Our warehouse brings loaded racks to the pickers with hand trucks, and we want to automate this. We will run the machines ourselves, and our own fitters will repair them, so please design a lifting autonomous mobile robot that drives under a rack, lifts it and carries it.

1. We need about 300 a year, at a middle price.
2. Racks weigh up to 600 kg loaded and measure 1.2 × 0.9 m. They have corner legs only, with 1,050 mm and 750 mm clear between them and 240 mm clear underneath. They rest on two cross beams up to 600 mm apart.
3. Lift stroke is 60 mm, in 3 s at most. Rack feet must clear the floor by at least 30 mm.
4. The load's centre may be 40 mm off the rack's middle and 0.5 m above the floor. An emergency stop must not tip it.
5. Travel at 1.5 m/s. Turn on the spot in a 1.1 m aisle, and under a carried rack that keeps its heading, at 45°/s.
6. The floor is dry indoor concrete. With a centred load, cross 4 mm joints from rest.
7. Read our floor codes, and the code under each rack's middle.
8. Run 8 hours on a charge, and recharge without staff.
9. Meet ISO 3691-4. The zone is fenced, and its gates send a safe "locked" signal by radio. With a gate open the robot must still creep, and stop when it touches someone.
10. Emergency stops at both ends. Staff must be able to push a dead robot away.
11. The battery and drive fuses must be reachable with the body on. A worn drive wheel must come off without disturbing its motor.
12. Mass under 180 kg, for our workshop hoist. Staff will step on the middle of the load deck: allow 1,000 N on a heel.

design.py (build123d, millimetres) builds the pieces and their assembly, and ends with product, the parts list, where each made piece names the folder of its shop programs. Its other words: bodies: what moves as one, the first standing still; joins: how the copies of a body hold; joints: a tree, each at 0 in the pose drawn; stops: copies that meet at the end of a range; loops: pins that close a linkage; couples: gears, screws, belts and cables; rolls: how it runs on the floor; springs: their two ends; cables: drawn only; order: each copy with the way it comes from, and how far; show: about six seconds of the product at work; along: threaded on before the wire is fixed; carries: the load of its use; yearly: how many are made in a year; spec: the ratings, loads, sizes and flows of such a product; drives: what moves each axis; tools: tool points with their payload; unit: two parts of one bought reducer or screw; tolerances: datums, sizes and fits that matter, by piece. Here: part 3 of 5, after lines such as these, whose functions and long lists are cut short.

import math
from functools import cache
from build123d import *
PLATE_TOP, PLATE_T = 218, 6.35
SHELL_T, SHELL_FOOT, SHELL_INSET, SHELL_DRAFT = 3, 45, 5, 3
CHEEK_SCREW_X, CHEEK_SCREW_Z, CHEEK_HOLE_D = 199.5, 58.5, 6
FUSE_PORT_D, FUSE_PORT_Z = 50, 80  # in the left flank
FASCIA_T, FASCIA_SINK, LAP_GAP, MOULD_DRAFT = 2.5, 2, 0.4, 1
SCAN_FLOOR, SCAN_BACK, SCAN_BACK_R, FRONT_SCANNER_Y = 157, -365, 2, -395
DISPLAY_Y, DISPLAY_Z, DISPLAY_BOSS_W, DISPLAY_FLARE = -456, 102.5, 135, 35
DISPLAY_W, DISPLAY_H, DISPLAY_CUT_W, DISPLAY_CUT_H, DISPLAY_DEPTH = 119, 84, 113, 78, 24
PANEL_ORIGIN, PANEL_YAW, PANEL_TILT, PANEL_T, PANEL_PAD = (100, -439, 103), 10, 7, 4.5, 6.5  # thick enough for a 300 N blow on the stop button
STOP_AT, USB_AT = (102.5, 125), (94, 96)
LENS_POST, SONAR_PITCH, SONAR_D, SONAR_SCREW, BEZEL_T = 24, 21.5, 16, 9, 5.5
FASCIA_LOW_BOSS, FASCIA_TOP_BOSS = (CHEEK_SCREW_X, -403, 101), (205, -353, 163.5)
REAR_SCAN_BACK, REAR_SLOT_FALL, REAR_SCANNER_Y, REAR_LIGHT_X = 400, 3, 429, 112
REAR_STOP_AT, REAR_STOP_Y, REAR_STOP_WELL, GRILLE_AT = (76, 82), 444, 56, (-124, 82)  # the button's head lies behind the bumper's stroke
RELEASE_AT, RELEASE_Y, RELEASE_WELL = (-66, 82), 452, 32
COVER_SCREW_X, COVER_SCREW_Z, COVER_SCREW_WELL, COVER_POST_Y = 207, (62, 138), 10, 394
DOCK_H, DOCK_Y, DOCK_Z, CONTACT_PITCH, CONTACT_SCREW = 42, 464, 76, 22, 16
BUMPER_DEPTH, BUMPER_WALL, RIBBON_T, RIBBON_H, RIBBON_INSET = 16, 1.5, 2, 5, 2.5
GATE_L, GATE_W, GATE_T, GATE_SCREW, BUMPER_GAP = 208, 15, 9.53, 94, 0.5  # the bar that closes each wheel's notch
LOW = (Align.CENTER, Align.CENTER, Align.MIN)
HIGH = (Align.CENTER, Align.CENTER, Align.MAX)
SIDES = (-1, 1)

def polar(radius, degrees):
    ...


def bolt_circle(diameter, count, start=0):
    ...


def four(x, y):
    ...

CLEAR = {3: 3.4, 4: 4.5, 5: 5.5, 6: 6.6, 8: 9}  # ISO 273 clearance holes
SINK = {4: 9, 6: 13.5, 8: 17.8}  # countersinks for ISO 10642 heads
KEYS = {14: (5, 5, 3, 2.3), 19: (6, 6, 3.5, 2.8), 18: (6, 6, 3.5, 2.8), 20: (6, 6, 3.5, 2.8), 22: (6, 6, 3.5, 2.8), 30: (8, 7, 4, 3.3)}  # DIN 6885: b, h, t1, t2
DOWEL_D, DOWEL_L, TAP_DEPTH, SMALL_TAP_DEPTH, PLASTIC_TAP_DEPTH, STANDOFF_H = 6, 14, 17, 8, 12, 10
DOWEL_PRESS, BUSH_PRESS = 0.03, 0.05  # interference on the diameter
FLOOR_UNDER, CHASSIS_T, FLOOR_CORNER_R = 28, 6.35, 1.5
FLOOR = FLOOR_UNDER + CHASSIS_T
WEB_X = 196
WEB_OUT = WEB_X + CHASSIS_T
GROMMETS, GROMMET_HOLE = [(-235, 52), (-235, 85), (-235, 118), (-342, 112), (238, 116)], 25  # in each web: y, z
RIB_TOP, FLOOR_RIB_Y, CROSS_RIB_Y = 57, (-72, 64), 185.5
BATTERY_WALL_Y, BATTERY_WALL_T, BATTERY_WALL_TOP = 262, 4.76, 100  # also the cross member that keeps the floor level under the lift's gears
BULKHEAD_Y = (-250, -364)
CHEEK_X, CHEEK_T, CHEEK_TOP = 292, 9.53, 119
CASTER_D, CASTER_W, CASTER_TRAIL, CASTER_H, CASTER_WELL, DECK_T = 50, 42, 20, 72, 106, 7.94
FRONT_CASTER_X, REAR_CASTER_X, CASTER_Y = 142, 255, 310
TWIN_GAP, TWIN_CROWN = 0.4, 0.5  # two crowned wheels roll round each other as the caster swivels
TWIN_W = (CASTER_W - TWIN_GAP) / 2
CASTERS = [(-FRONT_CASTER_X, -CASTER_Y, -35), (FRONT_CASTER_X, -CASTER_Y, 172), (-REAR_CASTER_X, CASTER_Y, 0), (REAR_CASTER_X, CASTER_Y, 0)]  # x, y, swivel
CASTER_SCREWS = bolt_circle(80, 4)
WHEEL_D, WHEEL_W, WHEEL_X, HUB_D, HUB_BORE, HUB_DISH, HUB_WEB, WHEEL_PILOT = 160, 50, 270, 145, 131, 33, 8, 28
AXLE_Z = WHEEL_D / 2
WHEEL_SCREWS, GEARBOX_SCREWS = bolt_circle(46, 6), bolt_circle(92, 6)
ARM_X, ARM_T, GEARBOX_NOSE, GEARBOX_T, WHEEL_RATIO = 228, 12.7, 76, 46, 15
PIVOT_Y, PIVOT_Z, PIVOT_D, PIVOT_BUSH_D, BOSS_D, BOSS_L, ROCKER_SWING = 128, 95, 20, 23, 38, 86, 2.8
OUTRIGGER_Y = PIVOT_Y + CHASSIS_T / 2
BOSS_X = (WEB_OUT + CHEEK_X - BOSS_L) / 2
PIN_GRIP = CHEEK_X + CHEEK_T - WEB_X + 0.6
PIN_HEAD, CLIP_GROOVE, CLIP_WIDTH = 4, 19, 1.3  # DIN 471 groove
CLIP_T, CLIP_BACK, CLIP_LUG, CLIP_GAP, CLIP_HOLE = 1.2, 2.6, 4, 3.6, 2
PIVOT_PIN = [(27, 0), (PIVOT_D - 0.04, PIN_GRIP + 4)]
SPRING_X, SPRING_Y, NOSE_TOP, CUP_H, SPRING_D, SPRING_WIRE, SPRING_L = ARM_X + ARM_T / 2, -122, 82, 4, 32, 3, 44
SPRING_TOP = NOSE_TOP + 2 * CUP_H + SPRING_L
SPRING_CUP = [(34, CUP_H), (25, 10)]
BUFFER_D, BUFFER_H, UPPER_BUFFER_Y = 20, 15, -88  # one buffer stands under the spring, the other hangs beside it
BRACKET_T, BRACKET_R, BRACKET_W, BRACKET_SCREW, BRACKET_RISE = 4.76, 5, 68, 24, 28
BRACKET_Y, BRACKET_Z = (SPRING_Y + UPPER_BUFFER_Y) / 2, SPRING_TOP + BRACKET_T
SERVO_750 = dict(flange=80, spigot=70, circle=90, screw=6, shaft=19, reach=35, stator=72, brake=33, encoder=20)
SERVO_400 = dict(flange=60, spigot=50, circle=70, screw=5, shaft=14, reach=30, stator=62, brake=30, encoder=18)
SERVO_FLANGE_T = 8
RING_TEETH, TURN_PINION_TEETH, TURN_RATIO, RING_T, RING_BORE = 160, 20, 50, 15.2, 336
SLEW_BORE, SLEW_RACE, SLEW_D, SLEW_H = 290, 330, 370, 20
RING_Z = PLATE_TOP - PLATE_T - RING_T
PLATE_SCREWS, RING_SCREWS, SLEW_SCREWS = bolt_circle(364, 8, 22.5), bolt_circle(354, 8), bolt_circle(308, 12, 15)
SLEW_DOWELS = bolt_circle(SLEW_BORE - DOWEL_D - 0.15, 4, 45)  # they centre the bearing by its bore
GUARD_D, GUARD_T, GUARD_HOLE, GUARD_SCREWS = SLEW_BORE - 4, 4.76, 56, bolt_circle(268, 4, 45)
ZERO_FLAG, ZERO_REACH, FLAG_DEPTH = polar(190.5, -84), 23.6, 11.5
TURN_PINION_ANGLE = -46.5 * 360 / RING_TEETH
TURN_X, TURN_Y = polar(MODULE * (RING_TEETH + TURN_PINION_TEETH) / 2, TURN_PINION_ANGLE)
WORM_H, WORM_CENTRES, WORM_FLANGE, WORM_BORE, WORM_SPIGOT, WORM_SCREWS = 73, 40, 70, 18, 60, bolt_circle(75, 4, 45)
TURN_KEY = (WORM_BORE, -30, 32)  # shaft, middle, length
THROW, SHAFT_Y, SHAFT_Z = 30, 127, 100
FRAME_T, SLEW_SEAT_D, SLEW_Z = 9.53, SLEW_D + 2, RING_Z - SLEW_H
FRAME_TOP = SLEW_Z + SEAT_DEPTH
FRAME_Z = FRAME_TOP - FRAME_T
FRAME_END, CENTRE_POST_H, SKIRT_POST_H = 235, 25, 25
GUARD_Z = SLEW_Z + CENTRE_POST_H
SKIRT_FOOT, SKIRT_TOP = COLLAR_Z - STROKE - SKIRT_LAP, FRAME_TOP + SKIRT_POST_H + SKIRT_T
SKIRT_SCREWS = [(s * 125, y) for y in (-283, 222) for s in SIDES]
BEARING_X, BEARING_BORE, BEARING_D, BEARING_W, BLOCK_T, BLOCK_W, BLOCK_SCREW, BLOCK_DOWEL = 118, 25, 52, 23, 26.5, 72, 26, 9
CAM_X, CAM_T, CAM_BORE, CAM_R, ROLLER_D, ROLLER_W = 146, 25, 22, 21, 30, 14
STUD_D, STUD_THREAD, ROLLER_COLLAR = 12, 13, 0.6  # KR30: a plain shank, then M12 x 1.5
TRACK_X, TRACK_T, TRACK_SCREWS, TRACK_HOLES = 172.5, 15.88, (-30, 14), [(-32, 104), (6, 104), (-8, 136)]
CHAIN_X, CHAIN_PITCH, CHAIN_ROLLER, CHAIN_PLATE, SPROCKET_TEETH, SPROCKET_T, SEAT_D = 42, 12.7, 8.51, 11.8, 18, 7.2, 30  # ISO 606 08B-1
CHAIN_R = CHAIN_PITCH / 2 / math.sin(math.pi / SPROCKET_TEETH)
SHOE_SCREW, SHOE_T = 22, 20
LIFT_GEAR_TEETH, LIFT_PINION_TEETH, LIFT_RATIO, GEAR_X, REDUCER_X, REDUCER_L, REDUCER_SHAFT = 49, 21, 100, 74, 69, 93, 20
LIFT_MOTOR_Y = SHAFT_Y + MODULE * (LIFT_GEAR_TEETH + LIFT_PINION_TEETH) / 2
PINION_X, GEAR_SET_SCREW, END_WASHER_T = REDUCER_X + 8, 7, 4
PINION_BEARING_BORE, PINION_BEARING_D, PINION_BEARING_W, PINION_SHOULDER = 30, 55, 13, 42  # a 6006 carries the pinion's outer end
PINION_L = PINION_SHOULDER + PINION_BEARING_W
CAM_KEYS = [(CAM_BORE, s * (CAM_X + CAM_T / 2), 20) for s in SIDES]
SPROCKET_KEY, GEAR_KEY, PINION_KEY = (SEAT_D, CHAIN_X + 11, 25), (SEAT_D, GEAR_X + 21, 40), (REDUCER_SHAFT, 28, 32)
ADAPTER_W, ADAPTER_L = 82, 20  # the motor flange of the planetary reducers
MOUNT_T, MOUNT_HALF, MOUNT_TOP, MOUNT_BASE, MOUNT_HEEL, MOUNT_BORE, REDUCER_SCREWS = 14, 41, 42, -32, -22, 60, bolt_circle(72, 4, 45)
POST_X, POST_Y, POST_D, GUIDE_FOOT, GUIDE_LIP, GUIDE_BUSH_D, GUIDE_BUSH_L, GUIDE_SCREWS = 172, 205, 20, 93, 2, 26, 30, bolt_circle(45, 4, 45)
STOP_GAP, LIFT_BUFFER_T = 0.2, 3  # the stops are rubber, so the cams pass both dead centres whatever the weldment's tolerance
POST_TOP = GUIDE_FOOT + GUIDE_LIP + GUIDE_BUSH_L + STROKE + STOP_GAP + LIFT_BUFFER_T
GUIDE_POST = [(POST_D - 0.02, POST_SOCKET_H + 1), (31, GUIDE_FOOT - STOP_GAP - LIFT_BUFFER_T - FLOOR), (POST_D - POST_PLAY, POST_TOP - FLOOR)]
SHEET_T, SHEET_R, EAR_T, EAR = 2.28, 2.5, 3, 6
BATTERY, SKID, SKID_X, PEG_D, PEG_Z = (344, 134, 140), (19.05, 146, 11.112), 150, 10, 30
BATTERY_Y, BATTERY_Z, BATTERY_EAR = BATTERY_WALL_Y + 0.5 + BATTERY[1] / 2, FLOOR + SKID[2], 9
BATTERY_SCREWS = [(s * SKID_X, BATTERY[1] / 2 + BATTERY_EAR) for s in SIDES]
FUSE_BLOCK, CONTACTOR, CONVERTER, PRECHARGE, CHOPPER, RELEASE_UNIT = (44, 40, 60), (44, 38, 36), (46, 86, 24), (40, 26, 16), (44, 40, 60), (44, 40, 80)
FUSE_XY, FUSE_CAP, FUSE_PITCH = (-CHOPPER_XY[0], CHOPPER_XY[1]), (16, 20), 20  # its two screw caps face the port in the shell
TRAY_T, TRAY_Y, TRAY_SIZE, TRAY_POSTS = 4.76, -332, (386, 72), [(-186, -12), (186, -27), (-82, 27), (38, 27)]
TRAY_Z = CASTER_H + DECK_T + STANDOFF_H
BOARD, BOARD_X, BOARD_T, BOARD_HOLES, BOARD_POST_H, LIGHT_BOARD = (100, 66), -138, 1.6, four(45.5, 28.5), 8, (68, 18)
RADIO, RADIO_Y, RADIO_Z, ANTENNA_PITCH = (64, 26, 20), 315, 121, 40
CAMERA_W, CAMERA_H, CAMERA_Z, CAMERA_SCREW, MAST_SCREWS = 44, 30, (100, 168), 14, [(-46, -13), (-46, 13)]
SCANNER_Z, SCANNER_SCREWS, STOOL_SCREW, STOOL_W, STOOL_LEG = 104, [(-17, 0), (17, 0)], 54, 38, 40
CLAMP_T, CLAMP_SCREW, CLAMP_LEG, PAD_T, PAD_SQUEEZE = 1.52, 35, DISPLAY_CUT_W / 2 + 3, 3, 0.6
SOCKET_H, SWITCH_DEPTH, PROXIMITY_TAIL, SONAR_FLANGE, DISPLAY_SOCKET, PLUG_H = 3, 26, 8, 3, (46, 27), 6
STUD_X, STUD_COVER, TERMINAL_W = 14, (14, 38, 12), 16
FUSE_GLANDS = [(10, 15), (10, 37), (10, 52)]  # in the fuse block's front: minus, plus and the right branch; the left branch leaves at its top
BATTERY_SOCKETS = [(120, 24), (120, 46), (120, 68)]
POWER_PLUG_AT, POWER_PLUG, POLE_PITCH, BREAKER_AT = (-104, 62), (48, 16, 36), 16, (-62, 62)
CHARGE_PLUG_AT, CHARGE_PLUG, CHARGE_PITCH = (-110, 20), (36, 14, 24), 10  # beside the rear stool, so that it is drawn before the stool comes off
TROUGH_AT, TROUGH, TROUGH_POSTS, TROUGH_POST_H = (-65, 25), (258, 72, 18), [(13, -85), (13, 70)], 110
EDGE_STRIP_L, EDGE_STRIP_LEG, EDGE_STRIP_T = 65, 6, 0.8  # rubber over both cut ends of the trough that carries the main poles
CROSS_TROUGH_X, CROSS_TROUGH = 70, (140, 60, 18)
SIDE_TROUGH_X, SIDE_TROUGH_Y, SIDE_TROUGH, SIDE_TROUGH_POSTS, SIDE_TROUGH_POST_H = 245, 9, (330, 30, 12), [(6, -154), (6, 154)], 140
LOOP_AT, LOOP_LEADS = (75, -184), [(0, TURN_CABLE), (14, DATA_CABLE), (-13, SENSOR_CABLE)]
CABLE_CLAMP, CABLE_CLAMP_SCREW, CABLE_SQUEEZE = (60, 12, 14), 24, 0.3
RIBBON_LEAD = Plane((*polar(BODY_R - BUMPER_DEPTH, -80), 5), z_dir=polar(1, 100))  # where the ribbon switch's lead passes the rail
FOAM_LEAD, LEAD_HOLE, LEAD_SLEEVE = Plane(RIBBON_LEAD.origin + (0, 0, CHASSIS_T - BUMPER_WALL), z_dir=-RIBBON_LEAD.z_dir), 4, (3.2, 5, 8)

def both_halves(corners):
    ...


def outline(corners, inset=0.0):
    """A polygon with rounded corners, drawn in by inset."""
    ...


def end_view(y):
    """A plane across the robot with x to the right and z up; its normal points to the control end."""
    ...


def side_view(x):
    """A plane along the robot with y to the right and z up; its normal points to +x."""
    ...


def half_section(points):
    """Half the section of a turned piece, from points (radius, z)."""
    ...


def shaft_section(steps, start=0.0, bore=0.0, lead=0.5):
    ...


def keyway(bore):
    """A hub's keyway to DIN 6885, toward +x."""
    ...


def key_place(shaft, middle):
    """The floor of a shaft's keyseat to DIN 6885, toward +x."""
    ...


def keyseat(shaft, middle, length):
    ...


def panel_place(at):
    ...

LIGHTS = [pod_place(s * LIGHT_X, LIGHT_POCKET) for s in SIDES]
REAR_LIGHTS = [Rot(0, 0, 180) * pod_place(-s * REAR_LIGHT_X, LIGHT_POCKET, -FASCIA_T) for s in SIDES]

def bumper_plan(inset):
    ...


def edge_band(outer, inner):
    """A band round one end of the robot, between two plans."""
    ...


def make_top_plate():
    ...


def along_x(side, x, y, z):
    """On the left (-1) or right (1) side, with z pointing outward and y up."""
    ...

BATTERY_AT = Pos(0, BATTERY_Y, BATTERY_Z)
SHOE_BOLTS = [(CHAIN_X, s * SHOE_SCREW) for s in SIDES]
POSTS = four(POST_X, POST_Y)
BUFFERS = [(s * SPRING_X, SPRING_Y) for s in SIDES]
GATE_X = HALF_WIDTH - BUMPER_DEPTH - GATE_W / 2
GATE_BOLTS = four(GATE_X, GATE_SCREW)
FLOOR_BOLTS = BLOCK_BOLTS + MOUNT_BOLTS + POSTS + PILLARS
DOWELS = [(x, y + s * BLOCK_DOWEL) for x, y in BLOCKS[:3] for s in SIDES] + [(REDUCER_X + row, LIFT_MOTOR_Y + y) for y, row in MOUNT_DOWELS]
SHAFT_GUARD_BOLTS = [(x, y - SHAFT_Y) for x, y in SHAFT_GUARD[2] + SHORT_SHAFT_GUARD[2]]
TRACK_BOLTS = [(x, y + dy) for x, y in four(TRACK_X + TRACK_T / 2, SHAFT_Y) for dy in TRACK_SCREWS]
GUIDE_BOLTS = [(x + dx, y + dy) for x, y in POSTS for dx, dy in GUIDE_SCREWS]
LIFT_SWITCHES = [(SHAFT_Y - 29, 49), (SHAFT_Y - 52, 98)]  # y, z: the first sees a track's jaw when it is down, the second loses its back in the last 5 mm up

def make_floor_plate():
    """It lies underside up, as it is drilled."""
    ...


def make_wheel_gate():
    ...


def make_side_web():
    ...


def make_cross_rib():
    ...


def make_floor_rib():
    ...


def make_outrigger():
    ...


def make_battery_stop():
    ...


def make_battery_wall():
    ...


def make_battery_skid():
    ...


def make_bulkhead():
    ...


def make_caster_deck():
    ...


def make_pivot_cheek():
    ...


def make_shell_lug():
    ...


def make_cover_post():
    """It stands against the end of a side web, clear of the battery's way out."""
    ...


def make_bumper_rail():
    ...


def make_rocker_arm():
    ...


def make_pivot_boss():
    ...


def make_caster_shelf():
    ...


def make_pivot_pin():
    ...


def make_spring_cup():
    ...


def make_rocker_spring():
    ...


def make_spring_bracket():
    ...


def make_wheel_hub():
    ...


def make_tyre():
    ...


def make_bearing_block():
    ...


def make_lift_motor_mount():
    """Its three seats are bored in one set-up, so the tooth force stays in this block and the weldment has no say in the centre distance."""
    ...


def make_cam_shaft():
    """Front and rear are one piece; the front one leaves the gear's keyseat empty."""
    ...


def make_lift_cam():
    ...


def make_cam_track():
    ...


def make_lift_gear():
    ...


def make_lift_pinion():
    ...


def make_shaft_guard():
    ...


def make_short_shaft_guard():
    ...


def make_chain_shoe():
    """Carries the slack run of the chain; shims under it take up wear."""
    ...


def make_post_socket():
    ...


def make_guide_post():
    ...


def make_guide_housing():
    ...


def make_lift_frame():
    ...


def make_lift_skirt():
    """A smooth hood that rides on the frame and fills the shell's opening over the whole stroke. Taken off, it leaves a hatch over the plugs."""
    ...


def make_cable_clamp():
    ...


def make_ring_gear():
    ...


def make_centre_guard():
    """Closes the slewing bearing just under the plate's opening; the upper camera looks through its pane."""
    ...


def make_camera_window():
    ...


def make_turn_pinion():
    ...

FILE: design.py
# ---------------------------------------------------------------- bought: drives
def servo_section(size):
    """A square case with its corners relieved for the flange screws."""
    with BuildSketch() as sketch:
        Rectangle(size["flange"], size["flange"])
        with Locations(four(size["flange"] / 2, size["flange"] / 2)):
            relief = size["flange"] - size["circle"] / math.sqrt(2) + 2.3 * size["screw"]
            RectangleRounded(relief, relief, size["screw"], mode=Mode.SUBTRACT)
    return sketch.sketch


def make_servo_stator(size):
    with BuildPart() as part:
        with BuildSketch():
            RectangleRounded(size["flange"], size["flange"], 4)
        extrude(amount=-SERVO_FLANGE_T)
        extrude(servo_section(size), -size["stator"])
        Cylinder(size["spigot"] / 2 - 0.02, 3, align=LOW)
        with Locations((size["flange"] / 2 + 7, 0, 10 - size["stator"])):
            Box(18, 14, 18)  # plug for phases and brake
        with Locations((0, 0, -14)):
            Cylinder(0.3 * size["flange"] + 0.5, size["stator"], align=HIGH, mode=Mode.SUBTRACT)
        Hole(size["shaft"] / 2 + 0.03)
        with Locations(bolt_circle(size["circle"], 4, 45)):
            Hole(CLEAR[size["screw"]] / 2)
    return part.part


def make_servo_rotor(size):
    with BuildPart() as part:
        steps = [(10, 2 - size["stator"]), (0.6 * size["flange"], -14.2), (size["shaft"], size["reach"])]
        revolve(shaft_section(steps, -size["stator"] - size["brake"] - 8), Axis.Z)
        extrude(Pos(0, 0, 9) * keyway(size["shaft"]), size["reach"] - 12)  # its key
    return part.part


def make_servo_brake(size):
    with BuildPart() as part:
        extrude(Pos(0, 0, -size["stator"]) * servo_section(size), -size["brake"])
        Hole(5.03, 200)
    return part.part


def make_servo_encoder(size):
    with BuildPart() as part:
        with Locations((0, 0, -size["stator"] - size["brake"])):
            Cylinder(size["flange"] / 2 - 5, size["encoder"], align=HIGH)
            with Locations((size["flange"] / 2 - 2, 0, -size["encoder"] / 2)):
                Box(20, 16, 12)  # encoder plug
            Hole(5.5, 9)
    return part.part


def servo_seat(size, depth):
    """What a reducer's input face leaves free: the spigot's recess and four tapped holes."""
    with BuildPart() as part:
        Cylinder(size["spigot"] / 2, 3.5, align=LOW)
        with Locations(bolt_circle(size["circle"], 4, 45)):
            Cylinder(size["screw"] / 2, depth, align=LOW)
    return part.part


def make_sleeve(bore, outside, length):
    with BuildPart() as part:
        Cylinder(outside / 2, length, align=LOW)
        Hole(bore / 2)
    return part.part


def make_reducer_input(size, outside, length):
    """The keyed input pinion or worm that takes the motor's shaft."""
    with BuildPart() as part:
        Cylinder(outside / 2, length, align=LOW)
        Hole(size["shaft"] / 2, size["reach"] - 5)
        extrude(keyway(size["shaft"]), size["reach"] - 5, mode=Mode.SUBTRACT)
    return part.part


WHEEL_MOTOR_SEAT = Pos(0, 0, -GEARBOX_T)
LIFT_MOTOR_SEAT = Pos(0, 0, -REDUCER_L)
TURN_MOTOR_SEAT = Plane((WORM_FLANGE, -WORM_CENTRES, -WORM_H / 2), x_dir=(0, 1, 0), z_dir=(-1, 0, 0)).location
FLANGE_Z = WHEEL_X - WHEEL_W / 2 + HUB_DISH - ARM_X


def make_wheel_gearbox_case():
    with BuildPart() as part:
        with BuildSketch():
            Circle(52)
            Rectangle(110, 96, mode=Mode.INTERSECT)
        extrude(amount=-15)
        Cylinder(40.5, GEARBOX_T, align=HIGH)
        with BuildSketch(Plane(WHEEL_MOTOR_SEAT)):
            RectangleRounded(ADAPTER_W, ADAPTER_W, 6)
        extrude(amount=ADAPTER_L)
        revolve(shaft_section([(GEARBOX_NOSE - 0.03, FLANGE_Z - 6)], -1), Axis.Z)
        add(WHEEL_MOTOR_SEAT * servo_seat(SERVO_750, 10), mode=Mode.SUBTRACT)
        with Locations(WHEEL_MOTOR_SEAT):
            Cylinder(13.55, GEARBOX_T + 16, align=LOW, mode=Mode.SUBTRACT)
        with Locations((0, 0, 15)):
            Cylinder(31.04, FLANGE_Z, align=LOW, mode=Mode.SUBTRACT)
        with Locations(GEARBOX_SCREWS):
            Cylinder(3, 14, align=HIGH, mode=Mode.SUBTRACT)
    return part.part


def make_wheel_gearbox_output():
    with BuildPart() as part:
        revolve(shaft_section([(27, 15.1), (62, FLANGE_Z), (WHEEL_PILOT - 0.03, FLANGE_Z + 5)], 37 - GEARBOX_T), Axis.Z)
        with Locations([(x, y, FLANGE_Z) for x, y in WHEEL_SCREWS]):
            Hole(4, 15)
    return part.part


def make_lift_reducer_case():
    with BuildPart() as part:
        Cylinder(40.5, REDUCER_L, align=HIGH)
        Cylinder(MOUNT_BORE / 2 - 0.02, 3, align=LOW)
        with BuildSketch(Plane(LIFT_MOTOR_SEAT)):
            RectangleRounded(ADAPTER_W, ADAPTER_W, 6)
        extrude(amount=ADAPTER_L)
        add(LIFT_MOTOR_SEAT * servo_seat(SERVO_750, 10), mode=Mode.SUBTRACT)
        Hole(13.55, 200)
        with Locations(REDUCER_SCREWS):
            Cylinder(3, 13, align=HIGH, mode=Mode.SUBTRACT)
    return part.part

def make_lift_reducer_output():
    with BuildPart() as part:
        revolve(shaft_section([(27, PINION_X - REDUCER_X), (REDUCER_SHAFT - 0.01, 47)], 37 - REDUCER_L), Axis.Z)
        extrude(keyseat(*PINION_KEY), 10, mode=Mode.SUBTRACT)
        with Locations((0, 0, 47)):
            Hole(3, 16)
    return part.part


def make_turn_reducer_case():
    with BuildPart() as part:
        extrude(outline(both_halves([(50, -71.5, 4), (50, 50, 24)])), WORM_H, dir=(0, 0, -1))
        Cylinder(WORM_SPIGOT / 2 - 0.01, 2.5, align=LOW)
        with BuildSketch(Plane(TURN_MOTOR_SEAT)):
            RectangleRounded(62, 62, 5)
        extrude(amount=WORM_FLANGE - 48)
        add(TURN_MOTOR_SEAT * servo_seat(SERVO_400, 10), mode=Mode.SUBTRACT)
        with Locations(TURN_MOTOR_SEAT):
            Cylinder(10.55, 110, align=LOW, mode=Mode.SUBTRACT)
        with Locations((0, 0, -WORM_H / 2)):
            Cylinder(31, 20.2, mode=Mode.SUBTRACT)
        Hole(16.04, 200)
        with Locations(WORM_SCREWS):
            Cylinder(3, 14, align=HIGH, mode=Mode.SUBTRACT)
    return part.part


def make_turn_reducer_output():
    with BuildPart() as part:
        with Locations((0, 0, -WORM_H / 2)):
            Cylinder(16, WORM_H)
            Cylinder(29.3, 20)
            Hole(WORM_BORE / 2)
        extrude(keyway(WORM_BORE), -WORM_H, mode=Mode.SUBTRACT)
    return part.part


def slew_race(gap):
    r = SLEW_RACE / 2 + gap
    return [(r, SLEW_H / 2 - 3), (r + 3, SLEW_H / 2), (r, SLEW_H / 2 + 3)]


def make_slewing_inner_ring():
    r = SLEW_RACE / 2 - 0.03
    with BuildPart() as part:
        revolve(half_section([(SLEW_BORE / 2, 0), (r, 0), *slew_race(-0.03), (r, SLEW_H - 2), (SLEW_BORE / 2, SLEW_H - 2)]), Axis.Z)
        with Locations(SLEW_SCREWS):
            Hole(CLEAR[6] / 2)
    return part.part


def make_slewing_outer_ring():
    r, pilot = SLEW_RACE / 2 + 0.03, RING_BORE / 2 - 0.04
    with BuildPart() as part:
        revolve(half_section([(SLEW_D / 2, 2), (r, 2), *slew_race(0.03), (r, SLEW_H + 3), (pilot - 0.5, SLEW_H + 3),
                              (pilot, SLEW_H + 2.5), (pilot, SLEW_H), (SLEW_D / 2, SLEW_H)]), Axis.Z)
        with Locations(RING_SCREWS):
            Hole(3)
    return part.part


def make_cam_roller():
    head = ROLLER_W + 2 * ROLLER_COLLAR
    with BuildPart() as part:
        revolve(shaft_section([(STUD_D, 0), (23, ROLLER_COLLAR), (ROLLER_D, head - ROLLER_COLLAR), (23, head)], -CAM_T, lead=0.3), Axis.Z)
        with BuildSketch(Plane.XY.offset(head)):
            RegularPolygon(3, 6, major_radius=False)
        extrude(amount=-5, mode=Mode.SUBTRACT)
    return part.part


def make_sprocket():
    with BuildPart() as part:
        with BuildSketch():
            Circle(CHAIN_R + 2.5)
            with PolarLocations(CHAIN_R, SPROCKET_TEETH):
                Circle(CHAIN_ROLLER / 2 + 0.05, mode=Mode.SUBTRACT)
                Polygon((-1.5, -4), (4, -6.4), (4, 6.4), (-1.5, 4), align=None, mode=Mode.SUBTRACT)
        extrude(amount=SPROCKET_T / 2, both=True)
        Cylinder(26, 28 - SPROCKET_T / 2, align=LOW)
        Hole(SEAT_D / 2)
        extrude(keyway(SEAT_D), 30, both=True, mode=Mode.SUBTRACT)
        with Locations(Plane((-26, 0, 14), z_dir=(-1, 0, 0))):
            Hole(3, 13)
    return part.part


def make_timing_chain():
    run = round(2 * SHAFT_Y / CHAIN_PITCH)
    half = [Vector(k * CHAIN_PITCH - SHAFT_Y, CHAIN_R) for k in range(run)]
    half += [Vector(SHAFT_Y, 0) + Vector(polar(CHAIN_R, 90 - 360 * k / SPROCKET_TEETH)) for k in range(SPROCKET_TEETH // 2)]
    with BuildPart() as part:
        with BuildSketch(Plane.XY.offset(3.9), Plane.XY.offset(-7)):
            SlotCenterToCenter(2 * SHAFT_Y, 2 * CHAIN_R + CHAIN_PLATE)
            SlotCenterToCenter(2 * SHAFT_Y, 2 * CHAIN_R - CHAIN_PLATE, mode=Mode.SUBTRACT)
        extrude(amount=3.1)
        with Locations(half + [-pin for pin in half]):
            Cylinder(CHAIN_ROLLER / 2, 8)
            Cylinder(2.2, 17)
    return part.part


def make_caster_flange():
    with BuildPart() as part:
        Cylinder(48, 9, align=HIGH)
        Cylinder(29, 13, align=HIGH)
        Hole(10.03)
        with Locations(CASTER_SCREWS):
            Hole(4)
    return part.part


def make_caster_fork():
    axle = CASTER_D / 2 - CASTER_H
    with BuildPart() as part:
        extrude(Plane.YZ * outline([(-16, -15, 0), (CASTER_TRAIL - 8, axle - 8, 7), (CASTER_TRAIL + 10, axle - 8, 7), (18, -15, 0)]), CASTER_W / 2 + 5, both=True)
        Box(CASTER_W + 1, 200, 200, mode=Mode.SUBTRACT)
        revolve(shaft_section([(66, -13.1), (20, -1)], -19), Axis.Z)
        with Locations(Plane.YZ.location * Pos(CASTER_TRAIL, axle)):
            Cylinder(5, CASTER_W + 14)
    return part.part


def make_caster_wheel():
    r, half = CASTER_D / 2, TWIN_W / 2
    with BuildPart() as part:
        with BuildSketch(Plane.XZ):
            with BuildLine():
                tread = ThreePointArc((r - TWIN_CROWN, -half), (r, 0), (r - TWIN_CROWN, half))
                Polyline(tread @ 1, (5.03, half), (5.03, -half), tread @ 0)
            make_face()
        revolve(axis=Axis.Z)
    return part.part


def make_rocker_buffer():
    with BuildPart() as part:
        revolve(shaft_section([(6, 0), (BUFFER_D, BUFFER_H)], -6), Axis.Z)
    return part.part


def make_pivot_bush():
    with BuildPart() as part:
        revolve(shaft_section([(PIVOT_BUSH_D + BUSH_PRESS, 0), (30, 1.5)], -20, PIVOT_D, 0.3), Axis.Z)
    return part.part


def make_grommet():
    with BuildPart() as part:
        revolve(shaft_section([(GROMMET_HOLE + 4, 0), (GROMMET_HOLE, CHASSIS_T), (GROMMET_HOLE + 4, CHASSIS_T + 1.5)], -1.5, GROMMET_HOLE - 3), Axis.Z)
    return part.part


def make_edge_strip():
    """A channel that is pushed over a sheet's edge at y = 0."""
    with BuildPart() as part:
        with BuildSketch(Plane.YZ), Locations((-EDGE_STRIP_LEG, CLAMP_T / 2)):
            Rectangle(EDGE_STRIP_LEG + EDGE_STRIP_T, CLAMP_T + 2 * EDGE_STRIP_T, align=(Align.MIN, Align.CENTER))
            Rectangle(EDGE_STRIP_LEG, CLAMP_T, align=(Align.MIN, Align.CENTER), mode=Mode.SUBTRACT)
        extrude(amount=EDGE_STRIP_L / 2, both=True)
        fillet(part.edges().filter_by(Axis.X).group_by(Axis.Y)[-1], EDGE_STRIP_T)
    return part.part


def make_fuse_port_plug():
    with BuildPart() as part:
        revolve(shaft_section([(FUSE_PORT_D + 3, -SHELL_T), (FUSE_PORT_D, 0), (FUSE_PORT_D + 6, 1.5)], -SHELL_T - 1.5), Axis.Z)
    return part.part


# ---------------------------------------------------------------- bought: electrics
def cased_unit(case, sockets, fins=0, socket=10):
    """A case with a screw ear at each end and keyed sockets (x, y) in its top."""
    length, width, height = case
    with BuildPart() as part:
        with BuildSketch():
            RectangleRounded(length, width, 3)
        extrude(amount=height)
        with BuildSketch():
            RectangleRounded(length + 4 * EAR - 2, min(width - 4, 30), 3)
            with GridLocations(length + 2 * EAR, 0, 2, 1):
                Circle(CLEAR[4] / 2, mode=Mode.SUBTRACT)
        extrude(amount=EAR_T)
        if fins:
            with Locations([(0, s * width / 2, height - 5 - 5 * k) for s in SIDES for k in range(fins)]):
                Box(length, 8, 2.5, mode=Mode.SUBTRACT)
        if sockets:
            with Locations([(x, y, height) for x, y in sockets]):
                Box(socket, socket, SOCKET_H, align=LOW)
                with Locations((0, socket / 2)):
                    Box(3, 2, SOCKET_H, align=LOW, mode=Mode.SUBTRACT)
    return part.part


def studs(case):
    """The two main studs on a case. Each has a cover over its ring lugs, with an outlet at both ends."""
    return [Pos(s * STUD_X, 0, case[2]) for s in SIDES]


def make_contactor():
    with BuildPart() as part:
        add(cased_unit(CONTACTOR, [(0, 0)]))
        with Locations(studs(CONTACTOR)):
            Box(*STUD_COVER, align=LOW)
    return part.part


def make_fuse_block():
    length, width, _ = FUSE_BLOCK
    with BuildPart() as part:
        add(cased_unit(FUSE_BLOCK, [(0, 0)], socket=TERMINAL_W))
        with Locations(side_view(-length / 2)), Locations(FUSE_GLANDS):
            Cylinder(7, SOCKET_H, align=HIGH)
        with Locations(end_view(width / 2 + FUSE_CAP[1])), Locations((0, FUSE_PORT_Z - FLOOR)), GridLocations(FUSE_PITCH, 0, 2, 1):
            Cylinder(FUSE_CAP[0] / 2, FUSE_CAP[1], align=LOW)  # each slotted cap brings its cartridge out with it
            Box(1.6, 10, 4, mode=Mode.SUBTRACT)
    return part.part


def make_radio():
    with BuildPart() as part:
        add(cased_unit(RADIO, [(0, 0)]))
        with Locations((0, 0, RADIO[2])), GridLocations(ANTENNA_PITCH, 0, 2, 1):
            Cylinder(3, 7, align=LOW)
    return part.part


def make_antenna():
    with BuildPart() as part:
        revolve(shaft_section([(10, 20), (8, 70)]), Axis.Z)
        Hole(3, 8)
    return part.part


def on_battery(x, z):
    return Pos(x, BATTERY[1] / 2, z)


def make_battery():
    proud = (Align.CENTER, Align.MIN, Align.CENTER)
    with BuildPart() as part:
        Box(*BATTERY, align=LOW)
        fillet(part.edges(), 5)
        with Locations([on_battery(*socket) for socket in BATTERY_SOCKETS]):
            Box(18, SOCKET_H, 14, align=proud)
        with Locations(on_battery(*POWER_PLUG_AT)):
            Box(*POWER_PLUG, align=proud)
        with Locations(on_battery(*CHARGE_PLUG_AT)):
            Box(*CHARGE_PLUG, align=proud)
        with Locations(on_battery(*BREAKER_AT)):
            Box(18, 5, 36, align=proud)
            Box(10, 12, 6, align=proud)
        with Locations(on_battery(0, 96)):  # webbing handle
            Box(140, 6, 20, align=proud)
            Box(110, 4, 20, align=proud, mode=Mode.SUBTRACT)
        with Locations(BATTERY_SCREWS):
            with Locations((0, BATTERY_EAR)):
                Box(SKID[0], 3 * BATTERY_EAR, EAR_T, align=(Align.CENTER, Align.MAX, Align.MIN))
            Hole(4, EAR_T)
        with Locations(end_view(-BATTERY[1] / 2)), Locations((0, PEG_Z)), GridLocations(2 * SKID_X, 0, 2, 1):
            Cylinder(PEG_D / 2, 7, align=LOW)
            with Locations((0, 0, 7)):
                Cone(PEG_D / 2, PEG_D / 4, 5, align=LOW)
    return part.part


def make_scanner():
    with BuildPart() as part:
        with BuildSketch():
            RectangleRounded(50, 48, 5)
        extrude(amount=46)
        revolve(half_section([(0, 46), (26, 46), (26, 55), (0, 55)]), Axis.Z)
        with Locations((25, 0, 20)):
            Box(2 * SOCKET_H, 12, 12)
        with Locations(SCANNER_SCREWS):
            Hole(2, 8)
    return part.part


def make_scanner_window():
    with BuildPart() as part:
        revolve(half_section([(0, 55), (24.5, 55), (25.5, 65), (24, 67), (0, 67)]), Axis.Z)
    return part.part


def make_code_camera():
    with BuildPart() as part:
        Box(CAMERA_W, CAMERA_W, CAMERA_H)
        fillet(part.edges().filter_by(Axis.Z), 3)
        top = CAMERA_H / 2
        revolve(half_section([(0, top), (20, top), (20, top + 10), (13, top + 10), (9, top + 5), (7, top + 5), (7, top + 9), (0, top + 9)]), Axis.Z)  # lens in a ring light
        with Locations((0, -CAMERA_W / 2)):
            Box(12, 2 * SOCKET_H, 12)
        with Locations(side_view(-CAMERA_W / 2)), GridLocations(2 * CAMERA_SCREW, 0, 2, 1):
            Hole(2, 8)
    return part.part


def make_display():
    with BuildPart() as part:
        with BuildSketch():
            RectangleRounded(DISPLAY_W, DISPLAY_H, 3.5)
        extrude(amount=1.2)
        with BuildSketch():
            RectangleRounded(DISPLAY_CUT_W - 1, DISPLAY_CUT_H - 1, 2)
        extrude(amount=-DISPLAY_DEPTH)
        with Locations((0, 0, -DISPLAY_DEPTH)):
            with Locations(DISPLAY_SOCKET):
                Box(12, 10, 2 * SOCKET_H)
            with GridLocations(2 * CLAMP_SCREW, 0, 2, 1):
                Hole(2, 8)
    return part.part


def make_clamp_pad():
    with BuildPart() as part:
        Box(5, 30, PAD_T, align=HIGH)
    return part.part


def make_ultrasonic_sensor():
    with BuildPart() as part:
        with BuildSketch(Plane.XY.offset(-FASCIA_T)):
            RectangleRounded(40, 27, 6)
        extrude(amount=-SONAR_FLANGE)
        with BuildSketch(Plane.XY.offset(-FASCIA_T)):
            RectangleRounded(36, 12, 3)
        extrude(amount=-12)
        with Locations((0, 0, -FASCIA_T)), GridLocations(SONAR_PITCH, 0, 2, 1):
            Cylinder(SONAR_D / 2, FASCIA_T + BEZEL_T - 0.3, align=LOW)
        with GridLocations(0, 2 * SONAR_SCREW, 1, 2):
            Hole(1.3)
    return part.part


def make_rotary_switch():
    with BuildPart() as part:
        revolve(shaft_section([(19, -11), (22, 0), (27, 6)], -SWITCH_DEPTH, lead=1), Axis.Z)
        with BuildSketch(Plane.XY.offset(6)):
            RectangleRounded(25, 8, 2, rotation=27)
        extrude(amount=9, taper=6)
    return part.part


def make_brake_release_switch():
    with BuildPart() as part:
        revolve(shaft_section([(14, -11), (16, 0), (19, 5), (13, 11)], -SWITCH_DEPTH), Axis.Z)
        with Locations((0, 0, 11)):
            Box(2, 7, 20, align=HIGH, mode=Mode.SUBTRACT)
    return part.part


def make_stop_button():
    with BuildPart() as part:
        revolve(shaft_section([(14, -11), (16, 0), (21, 5), (13, 9)], -SWITCH_DEPTH), Axis.Z)
    return part.part


def make_stop_button_head():
    with BuildPart() as part:
        revolve(Plane.XZ * outline([(0, 9, 0), (13, 9, 1), (13, 19, 3), (0, 20, 0)]), Axis.Z)
    return part.part


def make_reset_button():
    with BuildPart() as part:
        revolve(shaft_section([(14, -11), (16, 0), (19.5, 2.5)], -SWITCH_DEPTH, lead=0.8), Axis.Z)
        add(Pos(0, 0, 1) * make_sleeve(11.5, 13, 2), mode=Mode.SUBTRACT)
    return part.part


def panel_port(mouth):
    with BuildPart() as part:
        revolve(shaft_section([(18, -11), (20, 0), (24, 2)], -SWITCH_DEPTH), Axis.Z)
        for x, width, height in mouth:
            with Locations((x, 0, 2)):
                Box(width, height, 24, mode=Mode.SUBTRACT)
    return part.part


def make_network_port():
    return panel_port([(-1.5, 6.5, 9), (2, 3, 5.5), (4, 2.5, 3)])


def make_usb_port():
    return panel_port([(0, 4.5, 12.5)])


def make_bumper_switch():
    with BuildPart() as part:
        extrude(edge_band(bumper_plan(RIBBON_INSET), bumper_plan(RIBBON_INSET + RIBBON_T)), RIBBON_H, dir=(0, 0, 1))
    return part.part


# ---------------------------------------------------------------- bought: fasteners
def screw(head, d, length, key, key_depth):
    """head is its outline (radius, z) from the shank up to the top."""
    with BuildPart() as part:
        revolve(half_section([(0, -length), (0.4 * d, -length), (d / 2, 0.1 * d - length), *head, (0, head[-1][1])]), Axis.Z)
        with BuildSketch(Plane.XY.offset(head[-1][1])):
            RegularPolygon(key / 2, 6, major_radius=False)
        extrude(amount=-key_depth, mode=Mode.SUBTRACT)
    return part.part


def make_cap_screw(d, length):
    across, key = {3: (5.5, 2.5), 4: (7, 3), 5: (8.5, 4), 6: (10, 5), 8: (13, 6)}[d]  # ISO 4762
    return screw([(d / 2, 0), (across / 2, 0), (across / 2, 0.9 * d), (across / 2 - 0.1 * d, d)], d, length, key, d / 2)


def make_button_screw(d, length):
    across, key = {3: (5.7, 2), 4: (7.6, 2.5), 5: (9.5, 3), 6: (10.5, 4), 8: (14, 5)}[d]  # ISO 7380
    return screw([(d / 2, 0), (across / 2, 0), (across / 2, 0.08 * d), (0.4 * across, 0.33 * d), (0.42 * d, 0.55 * d)], d, length, key, 0.33 * d)


def make_countersunk_screw(d, length):
    return screw([(d / 2, -0.62 * d), (1.12 * d, 0)], d, length, {4: 2.5, 6: 4, 8: 5}[d], 0.4 * d)  # ISO 10642


def make_tapping_screw(d, length):
    with BuildPart() as part:
        revolve(half_section([(0, -length), (0.1 * d, -length), (d / 2, 0.8 * d - length), (d / 2, 0), (0.95 * d, 0),
                              (0.95 * d, 0.48 * d), (0.62 * d, 0.83 * d), (0, 0.83 * d)]), Axis.Z)
        with Locations((0, 0, 0.83 * d)), PolarLocations(0, 2, angular_range=180):
            Box(d, 0.2 * d, 0.8 * d, mode=Mode.SUBTRACT)
    return part.part


def make_hexagon(d, across, height, stud=0):
    """A nut, or with a stud a standoff."""
    with BuildPart() as part:
        with BuildSketch():
            RegularPolygon(across / 2, 6, major_radius=False)
        extrude(amount=height)
        with Locations((0, 0, height)):
            Hole(d / 2, min(height - 1.5 * bool(stud), 12))
        if stud:
            Cylinder(d / 2, stud, align=HIGH)
    return part.part


def make_lock_nut():
    with BuildPart() as part:
        add(make_hexagon(4, 7, 3.2))  # ISO 10511
        add(make_sleeve(4, 6.2, 5))
    return part.part


def make_proximity_switch(reach):
    """An M8 x 1 barrel with its lock nut on z = 0 and its face at -reach."""
    with BuildPart() as part:
        revolve(shaft_section([(8, PROXIMITY_TAIL)], -reach), Axis.Z)
        add(make_hexagon(7, 13, 4))
    return part.part


def make_key(shaft, _, length):
    width, height = KEYS[shaft][:2]
    with BuildPart() as part:
        with BuildSketch():
            SlotOverall(length, width)
        extrude(amount=height)
    return part.part


def make_circlip():
    inner = CLIP_GROOVE / 2  # DIN 471
    with BuildPart() as part:
        with BuildSketch():
            with Locations((0, 0.2 * CLIP_BACK)):
                Circle(inner + 0.8 * CLIP_BACK)  # off centre: the ring thins toward its lugs
            with Locations((0, -0.6 * inner)):
                Rectangle(CLIP_GAP + 2 * CLIP_LUG, inner, align=(Align.CENTER, Align.MAX))
            Circle(inner + CLIP_LUG, mode=Mode.INTERSECT)
            Circle(inner, mode=Mode.SUBTRACT)
            Rectangle(CLIP_GAP, 2 * inner, align=(Align.CENTER, Align.MAX), mode=Mode.SUBTRACT)
            with Locations([polar(inner + CLIP_LUG / 2, s * 19 - 90) for s in SIDES]):
                Circle(CLIP_HOLE / 2, mode=Mode.SUBTRACT)
        extrude(amount=CLIP_T)
    return part.part


def make_set_screw(d=6, length=8):
    return screw([(d / 2, -0.5), (d / 2 - 0.5, 0)], d, length, d / 2, 3)  # ISO 4026


def make_dowel():
    with BuildPart() as part:
        revolve(shaft_section([(DOWEL_D, DOWEL_L)]), Axis.Z)
    return part.part


# ---------------------------------------------------------------- places
FLIP = Rot(180, 0, 0)
KEY_DOWN, KEY_UP = Rot(0, 0, -90), Rot(0, 0, 90)
GEARBOXES = [along_x(s, ARM_X, 0, AXLE_Z) for s in SIDES]
WHEELS = [along_x(s, WHEEL_X - WHEEL_W / 2, 0, AXLE_Z) for s in SIDES]
PINS = [along_x(s, CHEEK_X + CHEEK_T, PIVOT_Y, PIVOT_Z) * FLIP for s in SIDES]
CUPS = [Pos(s * SPRING_X, SPRING_Y, NOSE_TOP) for s in SIDES] + [Pos(s * SPRING_X, SPRING_Y, SPRING_TOP) * FLIP for s in SIDES]
SWIVELS = [Pos(x, y, CASTER_H) * Rot(0, 0, angle) for x, y, angle in CASTERS]
CASTER_AXLES = [swivel * along_x(1, 0, CASTER_TRAIL, CASTER_D / 2 - CASTER_H) for swivel in SWIVELS]
SHAFTS = [along_x(1, 0, s * SHAFT_Y, SHAFT_Z) * KEY_DOWN for s in SIDES]
BEARINGS = [along_x(s, BEARING_X, y, SHAFT_Z) for s, y in four(1, SHAFT_Y)]
CAMS = [along_x(s, CAM_X, y, SHAFT_Z) * KEY_DOWN for s, y in four(1, SHAFT_Y)]
LIFT_REDUCER = along_x(1, REDUCER_X, LIFT_MOTOR_Y, SHAFT_Z)
TURN_REDUCER = Pos(TURN_X, TURN_Y, FRAME_Z)
TURN_SHAFT = TURN_REDUCER * Rot(0, 0, TURN_PINION_ANGLE)
SHAFT_ENDS = [along_x(1, PINION_X + PINION_L, LIFT_MOTOR_Y, SHAFT_Z), TURN_REDUCER * Pos(0, 0, -WORM_H) * FLIP]
SERVOS = [seat * KEY_UP for seat in (*(gearbox * WHEEL_MOTOR_SEAT for gearbox in GEARBOXES), LIFT_REDUCER * LIFT_MOTOR_SEAT)]
TURN_SERVO = TURN_REDUCER * TURN_MOTOR_SEAT
CAMERAS = [Pos(0, 0, CAMERA_Z[0]) * FLIP, Pos(0, 0, CAMERA_Z[1])]
SCANNERS = [Pos(0, y, SCANNER_Z) for y in (FRONT_SCANNER_Y, REAR_SCANNER_Y)]
CONTACTS = [Pos(0, DOCK_Y, DOCK_Z + s * CONTACT_PITCH / 2) * Rot(-90, 0, 0) for s in SIDES]
POLES = [contact * Pos(s * CONTACT_SCREW, 0) for contact in CONTACTS for s in SIDES]
DISPLAY_AT = end_view(DISPLAY_Y).location * Pos(0, DISPLAY_Z)
CLAMP_AT = DISPLAY_AT * Pos(0, 0, -DISPLAY_DEPTH) * FLIP
STOPS = [panel_place(STOP_AT), end_view(REAR_STOP_Y).location * Pos(REAR_STOP_AT) * FLIP]
RELEASE_SWITCH = end_view(RELEASE_Y).location * Pos(RELEASE_AT) * FLIP
LOOP_CLAMPS = [Pos(*LOOP_AT, FLOOR), Pos(*LOOP_AT, FRAME_Z) * FLIP]
BUMPERS, RAILS = ([Pos(0, 0, z) * Rot(0, 0, a) for a in (0, 180)] for z in (FLOOR_UNDER, FLOOR))
TROUGH_ENDS = [Pos(*TROUGH_AT, FLOOR + TROUGH_POST_H) * Rot(0, 0, 90 - 90 * s) * Pos(0, TROUGH[0] / 2) for s in SIDES]
CROSS_TROUGH_AT = Pos(CROSS_TROUGH_X, LIFT_MOTOR_Y, SHAFT_Z + MOUNT_TOP) * Rot(0, 0, 90)
SIDE_TROUGHS = [Pos(s * SIDE_TROUGH_X, SIDE_TROUGH_Y, FLOOR + SIDE_TROUGH_POST_H) * Rot(0, 0, 90 - 90 * s) for s in SIDES]
LIMITS = [along_x(1, WEB_OUT, y, z) for y, z in LIFT_SWITCHES]
ZERO_SWITCH = Pos(*ZERO_FLAG, FRAME_Z) * FLIP
BOARD_AT = Pos(BOARD_X, TRAY_Y, TRAY_Z + TRAY_T + BOARD_POST_H)
LIGHT_BOARDS = [place * Pos(0, 0, -FASCIA_T - BOARD_T) for place in LIGHTS + REAR_LIGHTS]
BEHIND_PANEL = Pos(0, 0, -PANEL_T) * FLIP


def spread(places, points, z=0.0):
    """Each of the points, at height z, on each of the places."""
    return [place * Pos(x, y, z) for place in places for x, y in points]


def level(points, z):
    return spread([Pos()], points, z)


def sunk(d):
    """How far a countersunk head stands above the face."""
    return 1.12 * d - SINK[d] / 2


def radial(place, radius, z):
    return place * Plane((-radius, 0, z), z_dir=(-1, 0, 0)).location


def at(places, piece, then=Pos()):
    return [place * then * piece for place in places]


if __name__ == "__main__":
    assembly = Compound(children=[
        Pos(0, 0, FLOOR) * FLIP * make_floor_plate(),  # Floor plate-1
        *at([side_view(x).location for x in (-WEB_OUT, WEB_X)], make_side_web()),  # Side web
        end_view(CROSS_RIB_Y).location * Pos(0, FLOOR) * make_cross_rib(),  # Cross rib-1
        *at([end_view(y).location * Pos(0, FLOOR) for y in FLOOR_RIB_Y], make_floor_rib()),  # Floor rib
        *at([end_view(OUTRIGGER_Y).location * Pos(s * (WEB_OUT + CHEEK_X) / 2, FLOOR) for s in SIDES], make_outrigger()),  # Outrigger
        *at([end_view(y).location * Pos(0, FLOOR) for y in BULKHEAD_Y], make_bulkhead()),  # Bulkhead
        Pos(0, -CASTER_Y, CASTER_H) * make_caster_deck(),  # Caster deck-1
        *at([side_view(x).location for x in (-CHEEK_X - CHEEK_T, CHEEK_X)], make_pivot_cheek()),  # Pivot cheek
        *at([end_view(FASCIA_LOW_BOSS[1] + CHASSIS_T).location * Pos(s * CHEEK_SCREW_X, FLOOR) for s in SIDES], make_shell_lug()),  # Shell lug
        *at([end_view(COVER_POST_Y).location * Pos(s * COVER_SCREW_X, FLOOR) for s in SIDES], make_cover_post()),  # Cover post
        *at(RAILS, make_bumper_rail()),  # Bumper rail
        end_view(BATTERY_WALL_Y).location * Pos(0, FLOOR) * make_battery_wall(),  # Battery wall-1
        *at(spread([BATTERY_AT], BATTERY_SCREWS, -SKID[2]), make_battery_skid()),  # Battery skid
        *at([along_x(s, BATTERY[0] / 2 + 1, BATTERY_Y, FLOOR) for s in SIDES], make_battery_stop()),  # Battery stop
        *at(level(POSTS, FLOOR), make_post_socket()),  # Post socket
        *at([along_x(s, WEB_X, y, z) for s in SIDES for y, z in GROMMETS], make_grommet()),  # Grommet
        *at(RAILS, make_sleeve(*LEAD_SLEEVE), RIBBON_LEAD.location),  # Lead sleeve

        *at([Pos(x, y, CASTER_H) for x, y, _ in CASTERS], make_caster_flange()),  # Caster flange
        *at(SWIVELS, make_caster_fork()),  # Caster fork
        *at([axle * Pos(0, 0, s * (TWIN_W + TWIN_GAP) / 2) for axle in CASTER_AXLES for s in SIDES], make_caster_wheel()),  # Caster wheel
        *at(spread([Pos(x, y) for x, y, _ in CASTERS], CASTER_SCREWS, CASTER_H + DECK_T), make_cap_screw(8, 16)),  # Caster screw

        *at([side_view(x).location for x in (-ARM_X - ARM_T, ARM_X)], make_rocker_arm()),  # Rocker arm
        *at([along_x(s, BOSS_X, PIVOT_Y, PIVOT_Z) for s in SIDES], make_pivot_boss()),  # Pivot boss
        *at([Pos(s * REAR_CASTER_X, CASTER_Y, CASTER_H) for s in SIDES], make_caster_shelf()),  # Caster shelf
        *at([along_x(s, BOSS_X, PIVOT_Y, PIVOT_Z) * end for s in SIDES for end in (FLIP, Pos(0, 0, BOSS_L))], make_pivot_bush()),  # Pivot bush
        *at(PINS, make_pivot_pin()),  # Pivot pin
        *at(PINS, make_circlip(), Pos(0, 0, PIN_GRIP + 0.05)),  # Pivot circlip
        *at(level([(s * (CHEEK_X + CHEEK_T / 2), PIVOT_Y) for s in SIDES], PIVOT_Z + PIVOT_PIN[1][0] / 2 + 12), make_set_screw(5, 12)),  # Pin set screw
        *at(level(BUFFERS, FLOOR) + [Pos(x, UPPER_BUFFER_Y, SPRING_TOP) * FLIP for x, _ in BUFFERS], make_rocker_buffer()),  # Rocker buffer
        *at([Pos(s * WEB_OUT, BRACKET_Y, BRACKET_Z) * Rot(0, 0, 90 - 90 * s) for s in SIDES], make_spring_bracket(), FLIP),  # Spring bracket
        *at([along_x(s, WEB_OUT + BRACKET_T, BRACKET_Y + t * BRACKET_SCREW, BRACKET_Z + BRACKET_RISE) for s in SIDES for t in SIDES],
            make_cap_screw(6, 12)),  # Bracket screw
        *at(CUPS, make_spring_cup()),  # Spring cup
        *at(CUPS, make_cap_screw(6, 16), Pos(0, 0, SPRING_CUP[1][1])),  # Cup screw
        *at(CUPS[:2], make_rocker_spring(), Pos(0, 0, CUP_H)),  # Rocker spring
        *at(GEARBOXES, make_wheel_gearbox_case()),  # Wheel gearbox case

        *at(SERVOS[:2], make_reducer_input(SERVO_750, 27, 31.95), Pos(0, 0, 5)),  # Wheel gearbox input
        *at(GEARBOXES, make_wheel_gearbox_output()),  # Wheel gearbox output
        *at(spread(GEARBOXES, GEARBOX_SCREWS, ARM_T), make_cap_screw(6, 25)),  # Gearbox screw
        *at(WHEELS, make_wheel_hub()),  # Wheel hub
        *at(WHEELS, make_tyre()),  # Tyre
        *at(spread(WHEELS, WHEEL_SCREWS, HUB_DISH + HUB_WEB), make_cap_screw(8, 20)),  # Wheel screw
        *at([Pos(s * GATE_X, 0, FLOOR) for s in SIDES], make_wheel_gate()),  # Wheel gate
        *at(level(GATE_BOLTS, FLOOR + GATE_T), make_cap_screw(6, 16)),  # Gate screw
        *at(SERVOS, make_servo_stator(SERVO_750)),  # Servo stator
        *at(SERVOS, make_servo_rotor(SERVO_750)),  # Servo rotor
        *at(SERVOS, make_servo_brake(SERVO_750)),  # Servo brake
        *at(SERVOS, make_servo_encoder(SERVO_750)),  # Servo encoder
        *at(spread(SERVOS, bolt_circle(SERVO_750["circle"], 4, 45), -SERVO_FLANGE_T), make_cap_screw(6, 16), FLIP),  # Servo screw

        *at(level(DOWELS, FLOOR_UNDER + 0.5), make_dowel()),  # Dowel
        *at(level(FLOOR_BOLTS, FLOOR_UNDER - sunk(8)), make_countersunk_screw(8, 20), FLIP),  # Floor screw
        *at(level(SHOE_BOLTS, FLOOR_UNDER - sunk(8)), make_countersunk_screw(8, 25), FLIP),  # Long floor screw
        *at(BEARINGS[:3], make_bearing_block()),  # Bearing block
        *at(BEARINGS, make_sleeve(BEARING_BORE, 33.6, BEARING_W)),  # Shaft bearing inner ring
        *at(BEARINGS, make_sleeve(34.2, BEARING_D, BEARING_W)),  # Shaft bearing outer ring
        *at(SHAFTS, make_cam_shaft()),  # Cam shaft
        Pos(0, -SHAFT_Y, FLOOR) * make_shaft_guard(),  # Shaft guard-1
        Pos(0, -SHAFT_Y, FLOOR) * make_short_shaft_guard(),  # Short shaft guard-1
        *at(level(SHAFT_GUARD_BOLTS, FLOOR + EAR_T), make_button_screw(4, 8)),  # Shaft guard screw
        *at(CAMS, make_lift_cam()),  # Lift cam
        *at([shaft * key_place(*key[:2]).location for shaft in SHAFTS for key in CAM_KEYS], make_key(*CAM_KEYS[0])),  # Cam key
        *at(CAMS, make_cam_roller(), Pos(THROW, 0, CAM_T)),  # Cam roller
        *at(SHAFTS, make_sprocket(), Pos(0, 0, CHAIN_X)),  # Sprocket
        *at(SHAFTS, make_key(*SPROCKET_KEY), key_place(*SPROCKET_KEY[:2]).location),  # Sprocket key
        along_x(1, CHAIN_X, 0, SHAFT_Z) * make_timing_chain(),  # Timing chain-1
        along_x(1, CHAIN_X - SHOE_T / 2, 0, FLOOR) * make_chain_shoe(),  # Chain shoe-1
        SHAFTS[1] * Pos(0, 0, GEAR_X) * make_lift_gear(),  # Lift gear-1
        SHAFTS[1] * key_place(*GEAR_KEY[:2]).location * make_key(*GEAR_KEY),  # Gear key-1
        *at([radial(cam, CAM_BORE / 2 + 8, CAM_T / 2) for cam in CAMS], make_set_screw()),  # Set screw
        *at([radial(shaft, SEAT_D / 2 + 8, CHAIN_X + 14) for shaft in SHAFTS] + [radial(SHAFTS[1], SEAT_D / 2 + 8, GEAR_X + GEAR_SET_SCREW)],
            make_set_screw()),  # Set screw
        LIFT_REDUCER * make_lift_motor_mount(),  # Lift motor mount-1
        LIFT_REDUCER * make_lift_reducer_case(),  # Lift reducer case-1
        SERVOS[2] * Pos(0, 0, 5) * make_reducer_input(SERVO_750, 27, 31.95),  # Lift reducer input-1
        LIFT_REDUCER * KEY_UP * make_lift_reducer_output(),  # Lift reducer output-1
        *at(spread([LIFT_REDUCER], REDUCER_SCREWS, MOUNT_T), make_cap_screw(6, 25)),  # Reducer screw
        LIFT_REDUCER * KEY_UP * Pos(0, 0, PINION_X - REDUCER_X) * make_lift_pinion(),  # Lift pinion-1
        LIFT_REDUCER * KEY_UP * key_place(*PINION_KEY[:2]).location * make_key(*PINION_KEY),  # Pinion key-1
        TURN_SHAFT * key_place(*TURN_KEY[:2]).location * make_key(*TURN_KEY),  # Pinion key-2
        *at(SHAFT_ENDS, make_sleeve(6.4, 25, END_WASHER_T)),  # Pinion washer
        SHAFT_ENDS[0] * FLIP * make_sleeve(PINION_BEARING_BORE, 38.2, PINION_BEARING_W),  # Pinion bearing inner ring-1
        SHAFT_ENDS[0] * FLIP * make_sleeve(38.3, PINION_BEARING_D, PINION_BEARING_W),  # Pinion bearing outer ring-1
        SHAFT_ENDS[0] * Pos(0, 0, END_WASHER_T) * make_cap_screw(6, 30),  # Lift pinion screw-1
        SHAFT_ENDS[1] * Pos(0, 0, END_WASHER_T) * make_cap_screw(6, 16),  # Pinion screw-1
        *at(level(POSTS, FLOOR), make_guide_post()),  # Guide post
        *at(level(POSTS, FLOOR + GUIDE_POST[1][1]) + level(POSTS, POST_TOP - LIFT_BUFFER_T), make_sleeve(POST_D, 25, LIFT_BUFFER_T)),  # Lift buffer
        *at(level(POSTS, POST_TOP), make_sleeve(8.4, 24, 2)),  # Stop washer
        *at(level(POSTS, POST_TOP + 2), make_cap_screw(8, 16)),  # Stop screw

        Pos(0, 0, FRAME_Z) * make_lift_frame(),  # Lift frame-1
        *at([along_x(1, x, s * SHAFT_Y, 0) for s in SIDES for x in (-TRACK_X - TRACK_T, TRACK_X)], make_cam_track()),  # Cam track
        *at(level(TRACK_BOLTS, FRAME_TOP), make_cap_screw(8, 20)),  # Track screw
        *at(level(POSTS, GUIDE_FOOT), make_guide_housing()),  # Guide housing
        *at(level(POSTS, GUIDE_FOOT + GUIDE_LIP), make_sleeve(POST_D, GUIDE_BUSH_D + BUSH_PRESS, GUIDE_BUSH_L)),  # Guide bush
        *at(level(GUIDE_BOLTS, FRAME_TOP), make_cap_screw(5, 16)),  # Guide screw
        *at(level(SKIRT_SCREWS, FRAME_TOP), make_hexagon(4, 7, SKIRT_POST_H, 6)),  # Skirt standoff
        Pos() * make_lift_skirt(),  # Lift skirt-1
        *at(level(SKIRT_SCREWS, SKIRT_TOP), make_button_screw(4, 8)),  # Skirt screw
        *at(LOOP_CLAMPS, make_cable_clamp()),  # Cable clamp
        *at(spread(LOOP_CLAMPS, [(s * CABLE_CLAMP_SCREW, 0) for s in SIDES], CABLE_CLAMP[2]), make_cap_screw(4, 20)),  # Cable clamp screw
        TURN_REDUCER * make_turn_reducer_case(),  # Turn reducer case-1
        TURN_SERVO * Pos(0, 0, 5) * make_reducer_input(SERVO_400, 21, 104.9),  # Turn reducer input-1
        TURN_SHAFT * make_turn_reducer_output(),  # Turn reducer output-1
        *at(spread([TURN_REDUCER], WORM_SCREWS, FRAME_T), make_cap_screw(6, 20)),  # Turn reducer screw
        TURN_SERVO * make_servo_stator(SERVO_400),  # Turn servo stator-1
        TURN_SERVO * make_servo_rotor(SERVO_400),  # Turn servo rotor-1
        TURN_SERVO * make_servo_brake(SERVO_400),  # Turn servo brake-1
        TURN_SERVO * make_servo_encoder(SERVO_400),  # Turn servo encoder-1
        *at(spread([TURN_SERVO], bolt_circle(SERVO_400["circle"], 4, 45), -SERVO_FLANGE_T), make_cap_screw(5, 16), FLIP),  # Turn servo screw
        TURN_SHAFT * make_turn_pinion(),  # Turn pinion-1
        Pos(0, 0, SLEW_Z) * make_slewing_inner_ring(),  # Slewing inner ring-1
        Pos(0, 0, SLEW_Z) * make_slewing_outer_ring(),  # Slewing outer ring-1
        *at(level(SLEW_SCREWS, RING_Z - 2), make_cap_screw(6, 25)),  # Slewing screw
        *at(level(SLEW_DOWELS, FRAME_Z + 0.5), make_dowel()),  # Slewing dowel
        *at(level(GUARD_SCREWS, SLEW_Z), make_hexagon(4, 7, CENTRE_POST_H, 6)),  # Centre standoff
        Pos(0, 0, GUARD_Z) * make_centre_guard(),  # Centre guard-1
        Pos(0, 0, GUARD_Z + GUARD_T) * make_camera_window(),  # Camera window-1
        *at(level(GUARD_SCREWS, GUARD_Z + GUARD_T), make_button_screw(4, 8)),  # Guard screw
        Pos(0, 0, RING_Z) * make_ring_gear(),  # Ring gear-1
        *at(level(RING_SCREWS, RING_Z + RING_T + sunk(6)), make_countersunk_screw(6, 30)),  # Ring screw
        Pos(*ZERO_FLAG, RING_Z) * FLIP * make_cap_screw(4, 10),  # Zero flag screw-1
        Pos(0, 0, PLATE_TOP - PLATE_T) * make_top_plate(),  # Top plate-1
        *at(level(PLATE_SCREWS, PLATE_TOP + sunk(8)), make_countersunk_screw(8, 20)),  # Plate screw

        BATTERY_AT * make_battery(),  # Battery-1
        *at(spread([BATTERY_AT], BATTERY_SCREWS, EAR_T), make_sleeve(6.4, 12, 1.6)),  # Battery washer
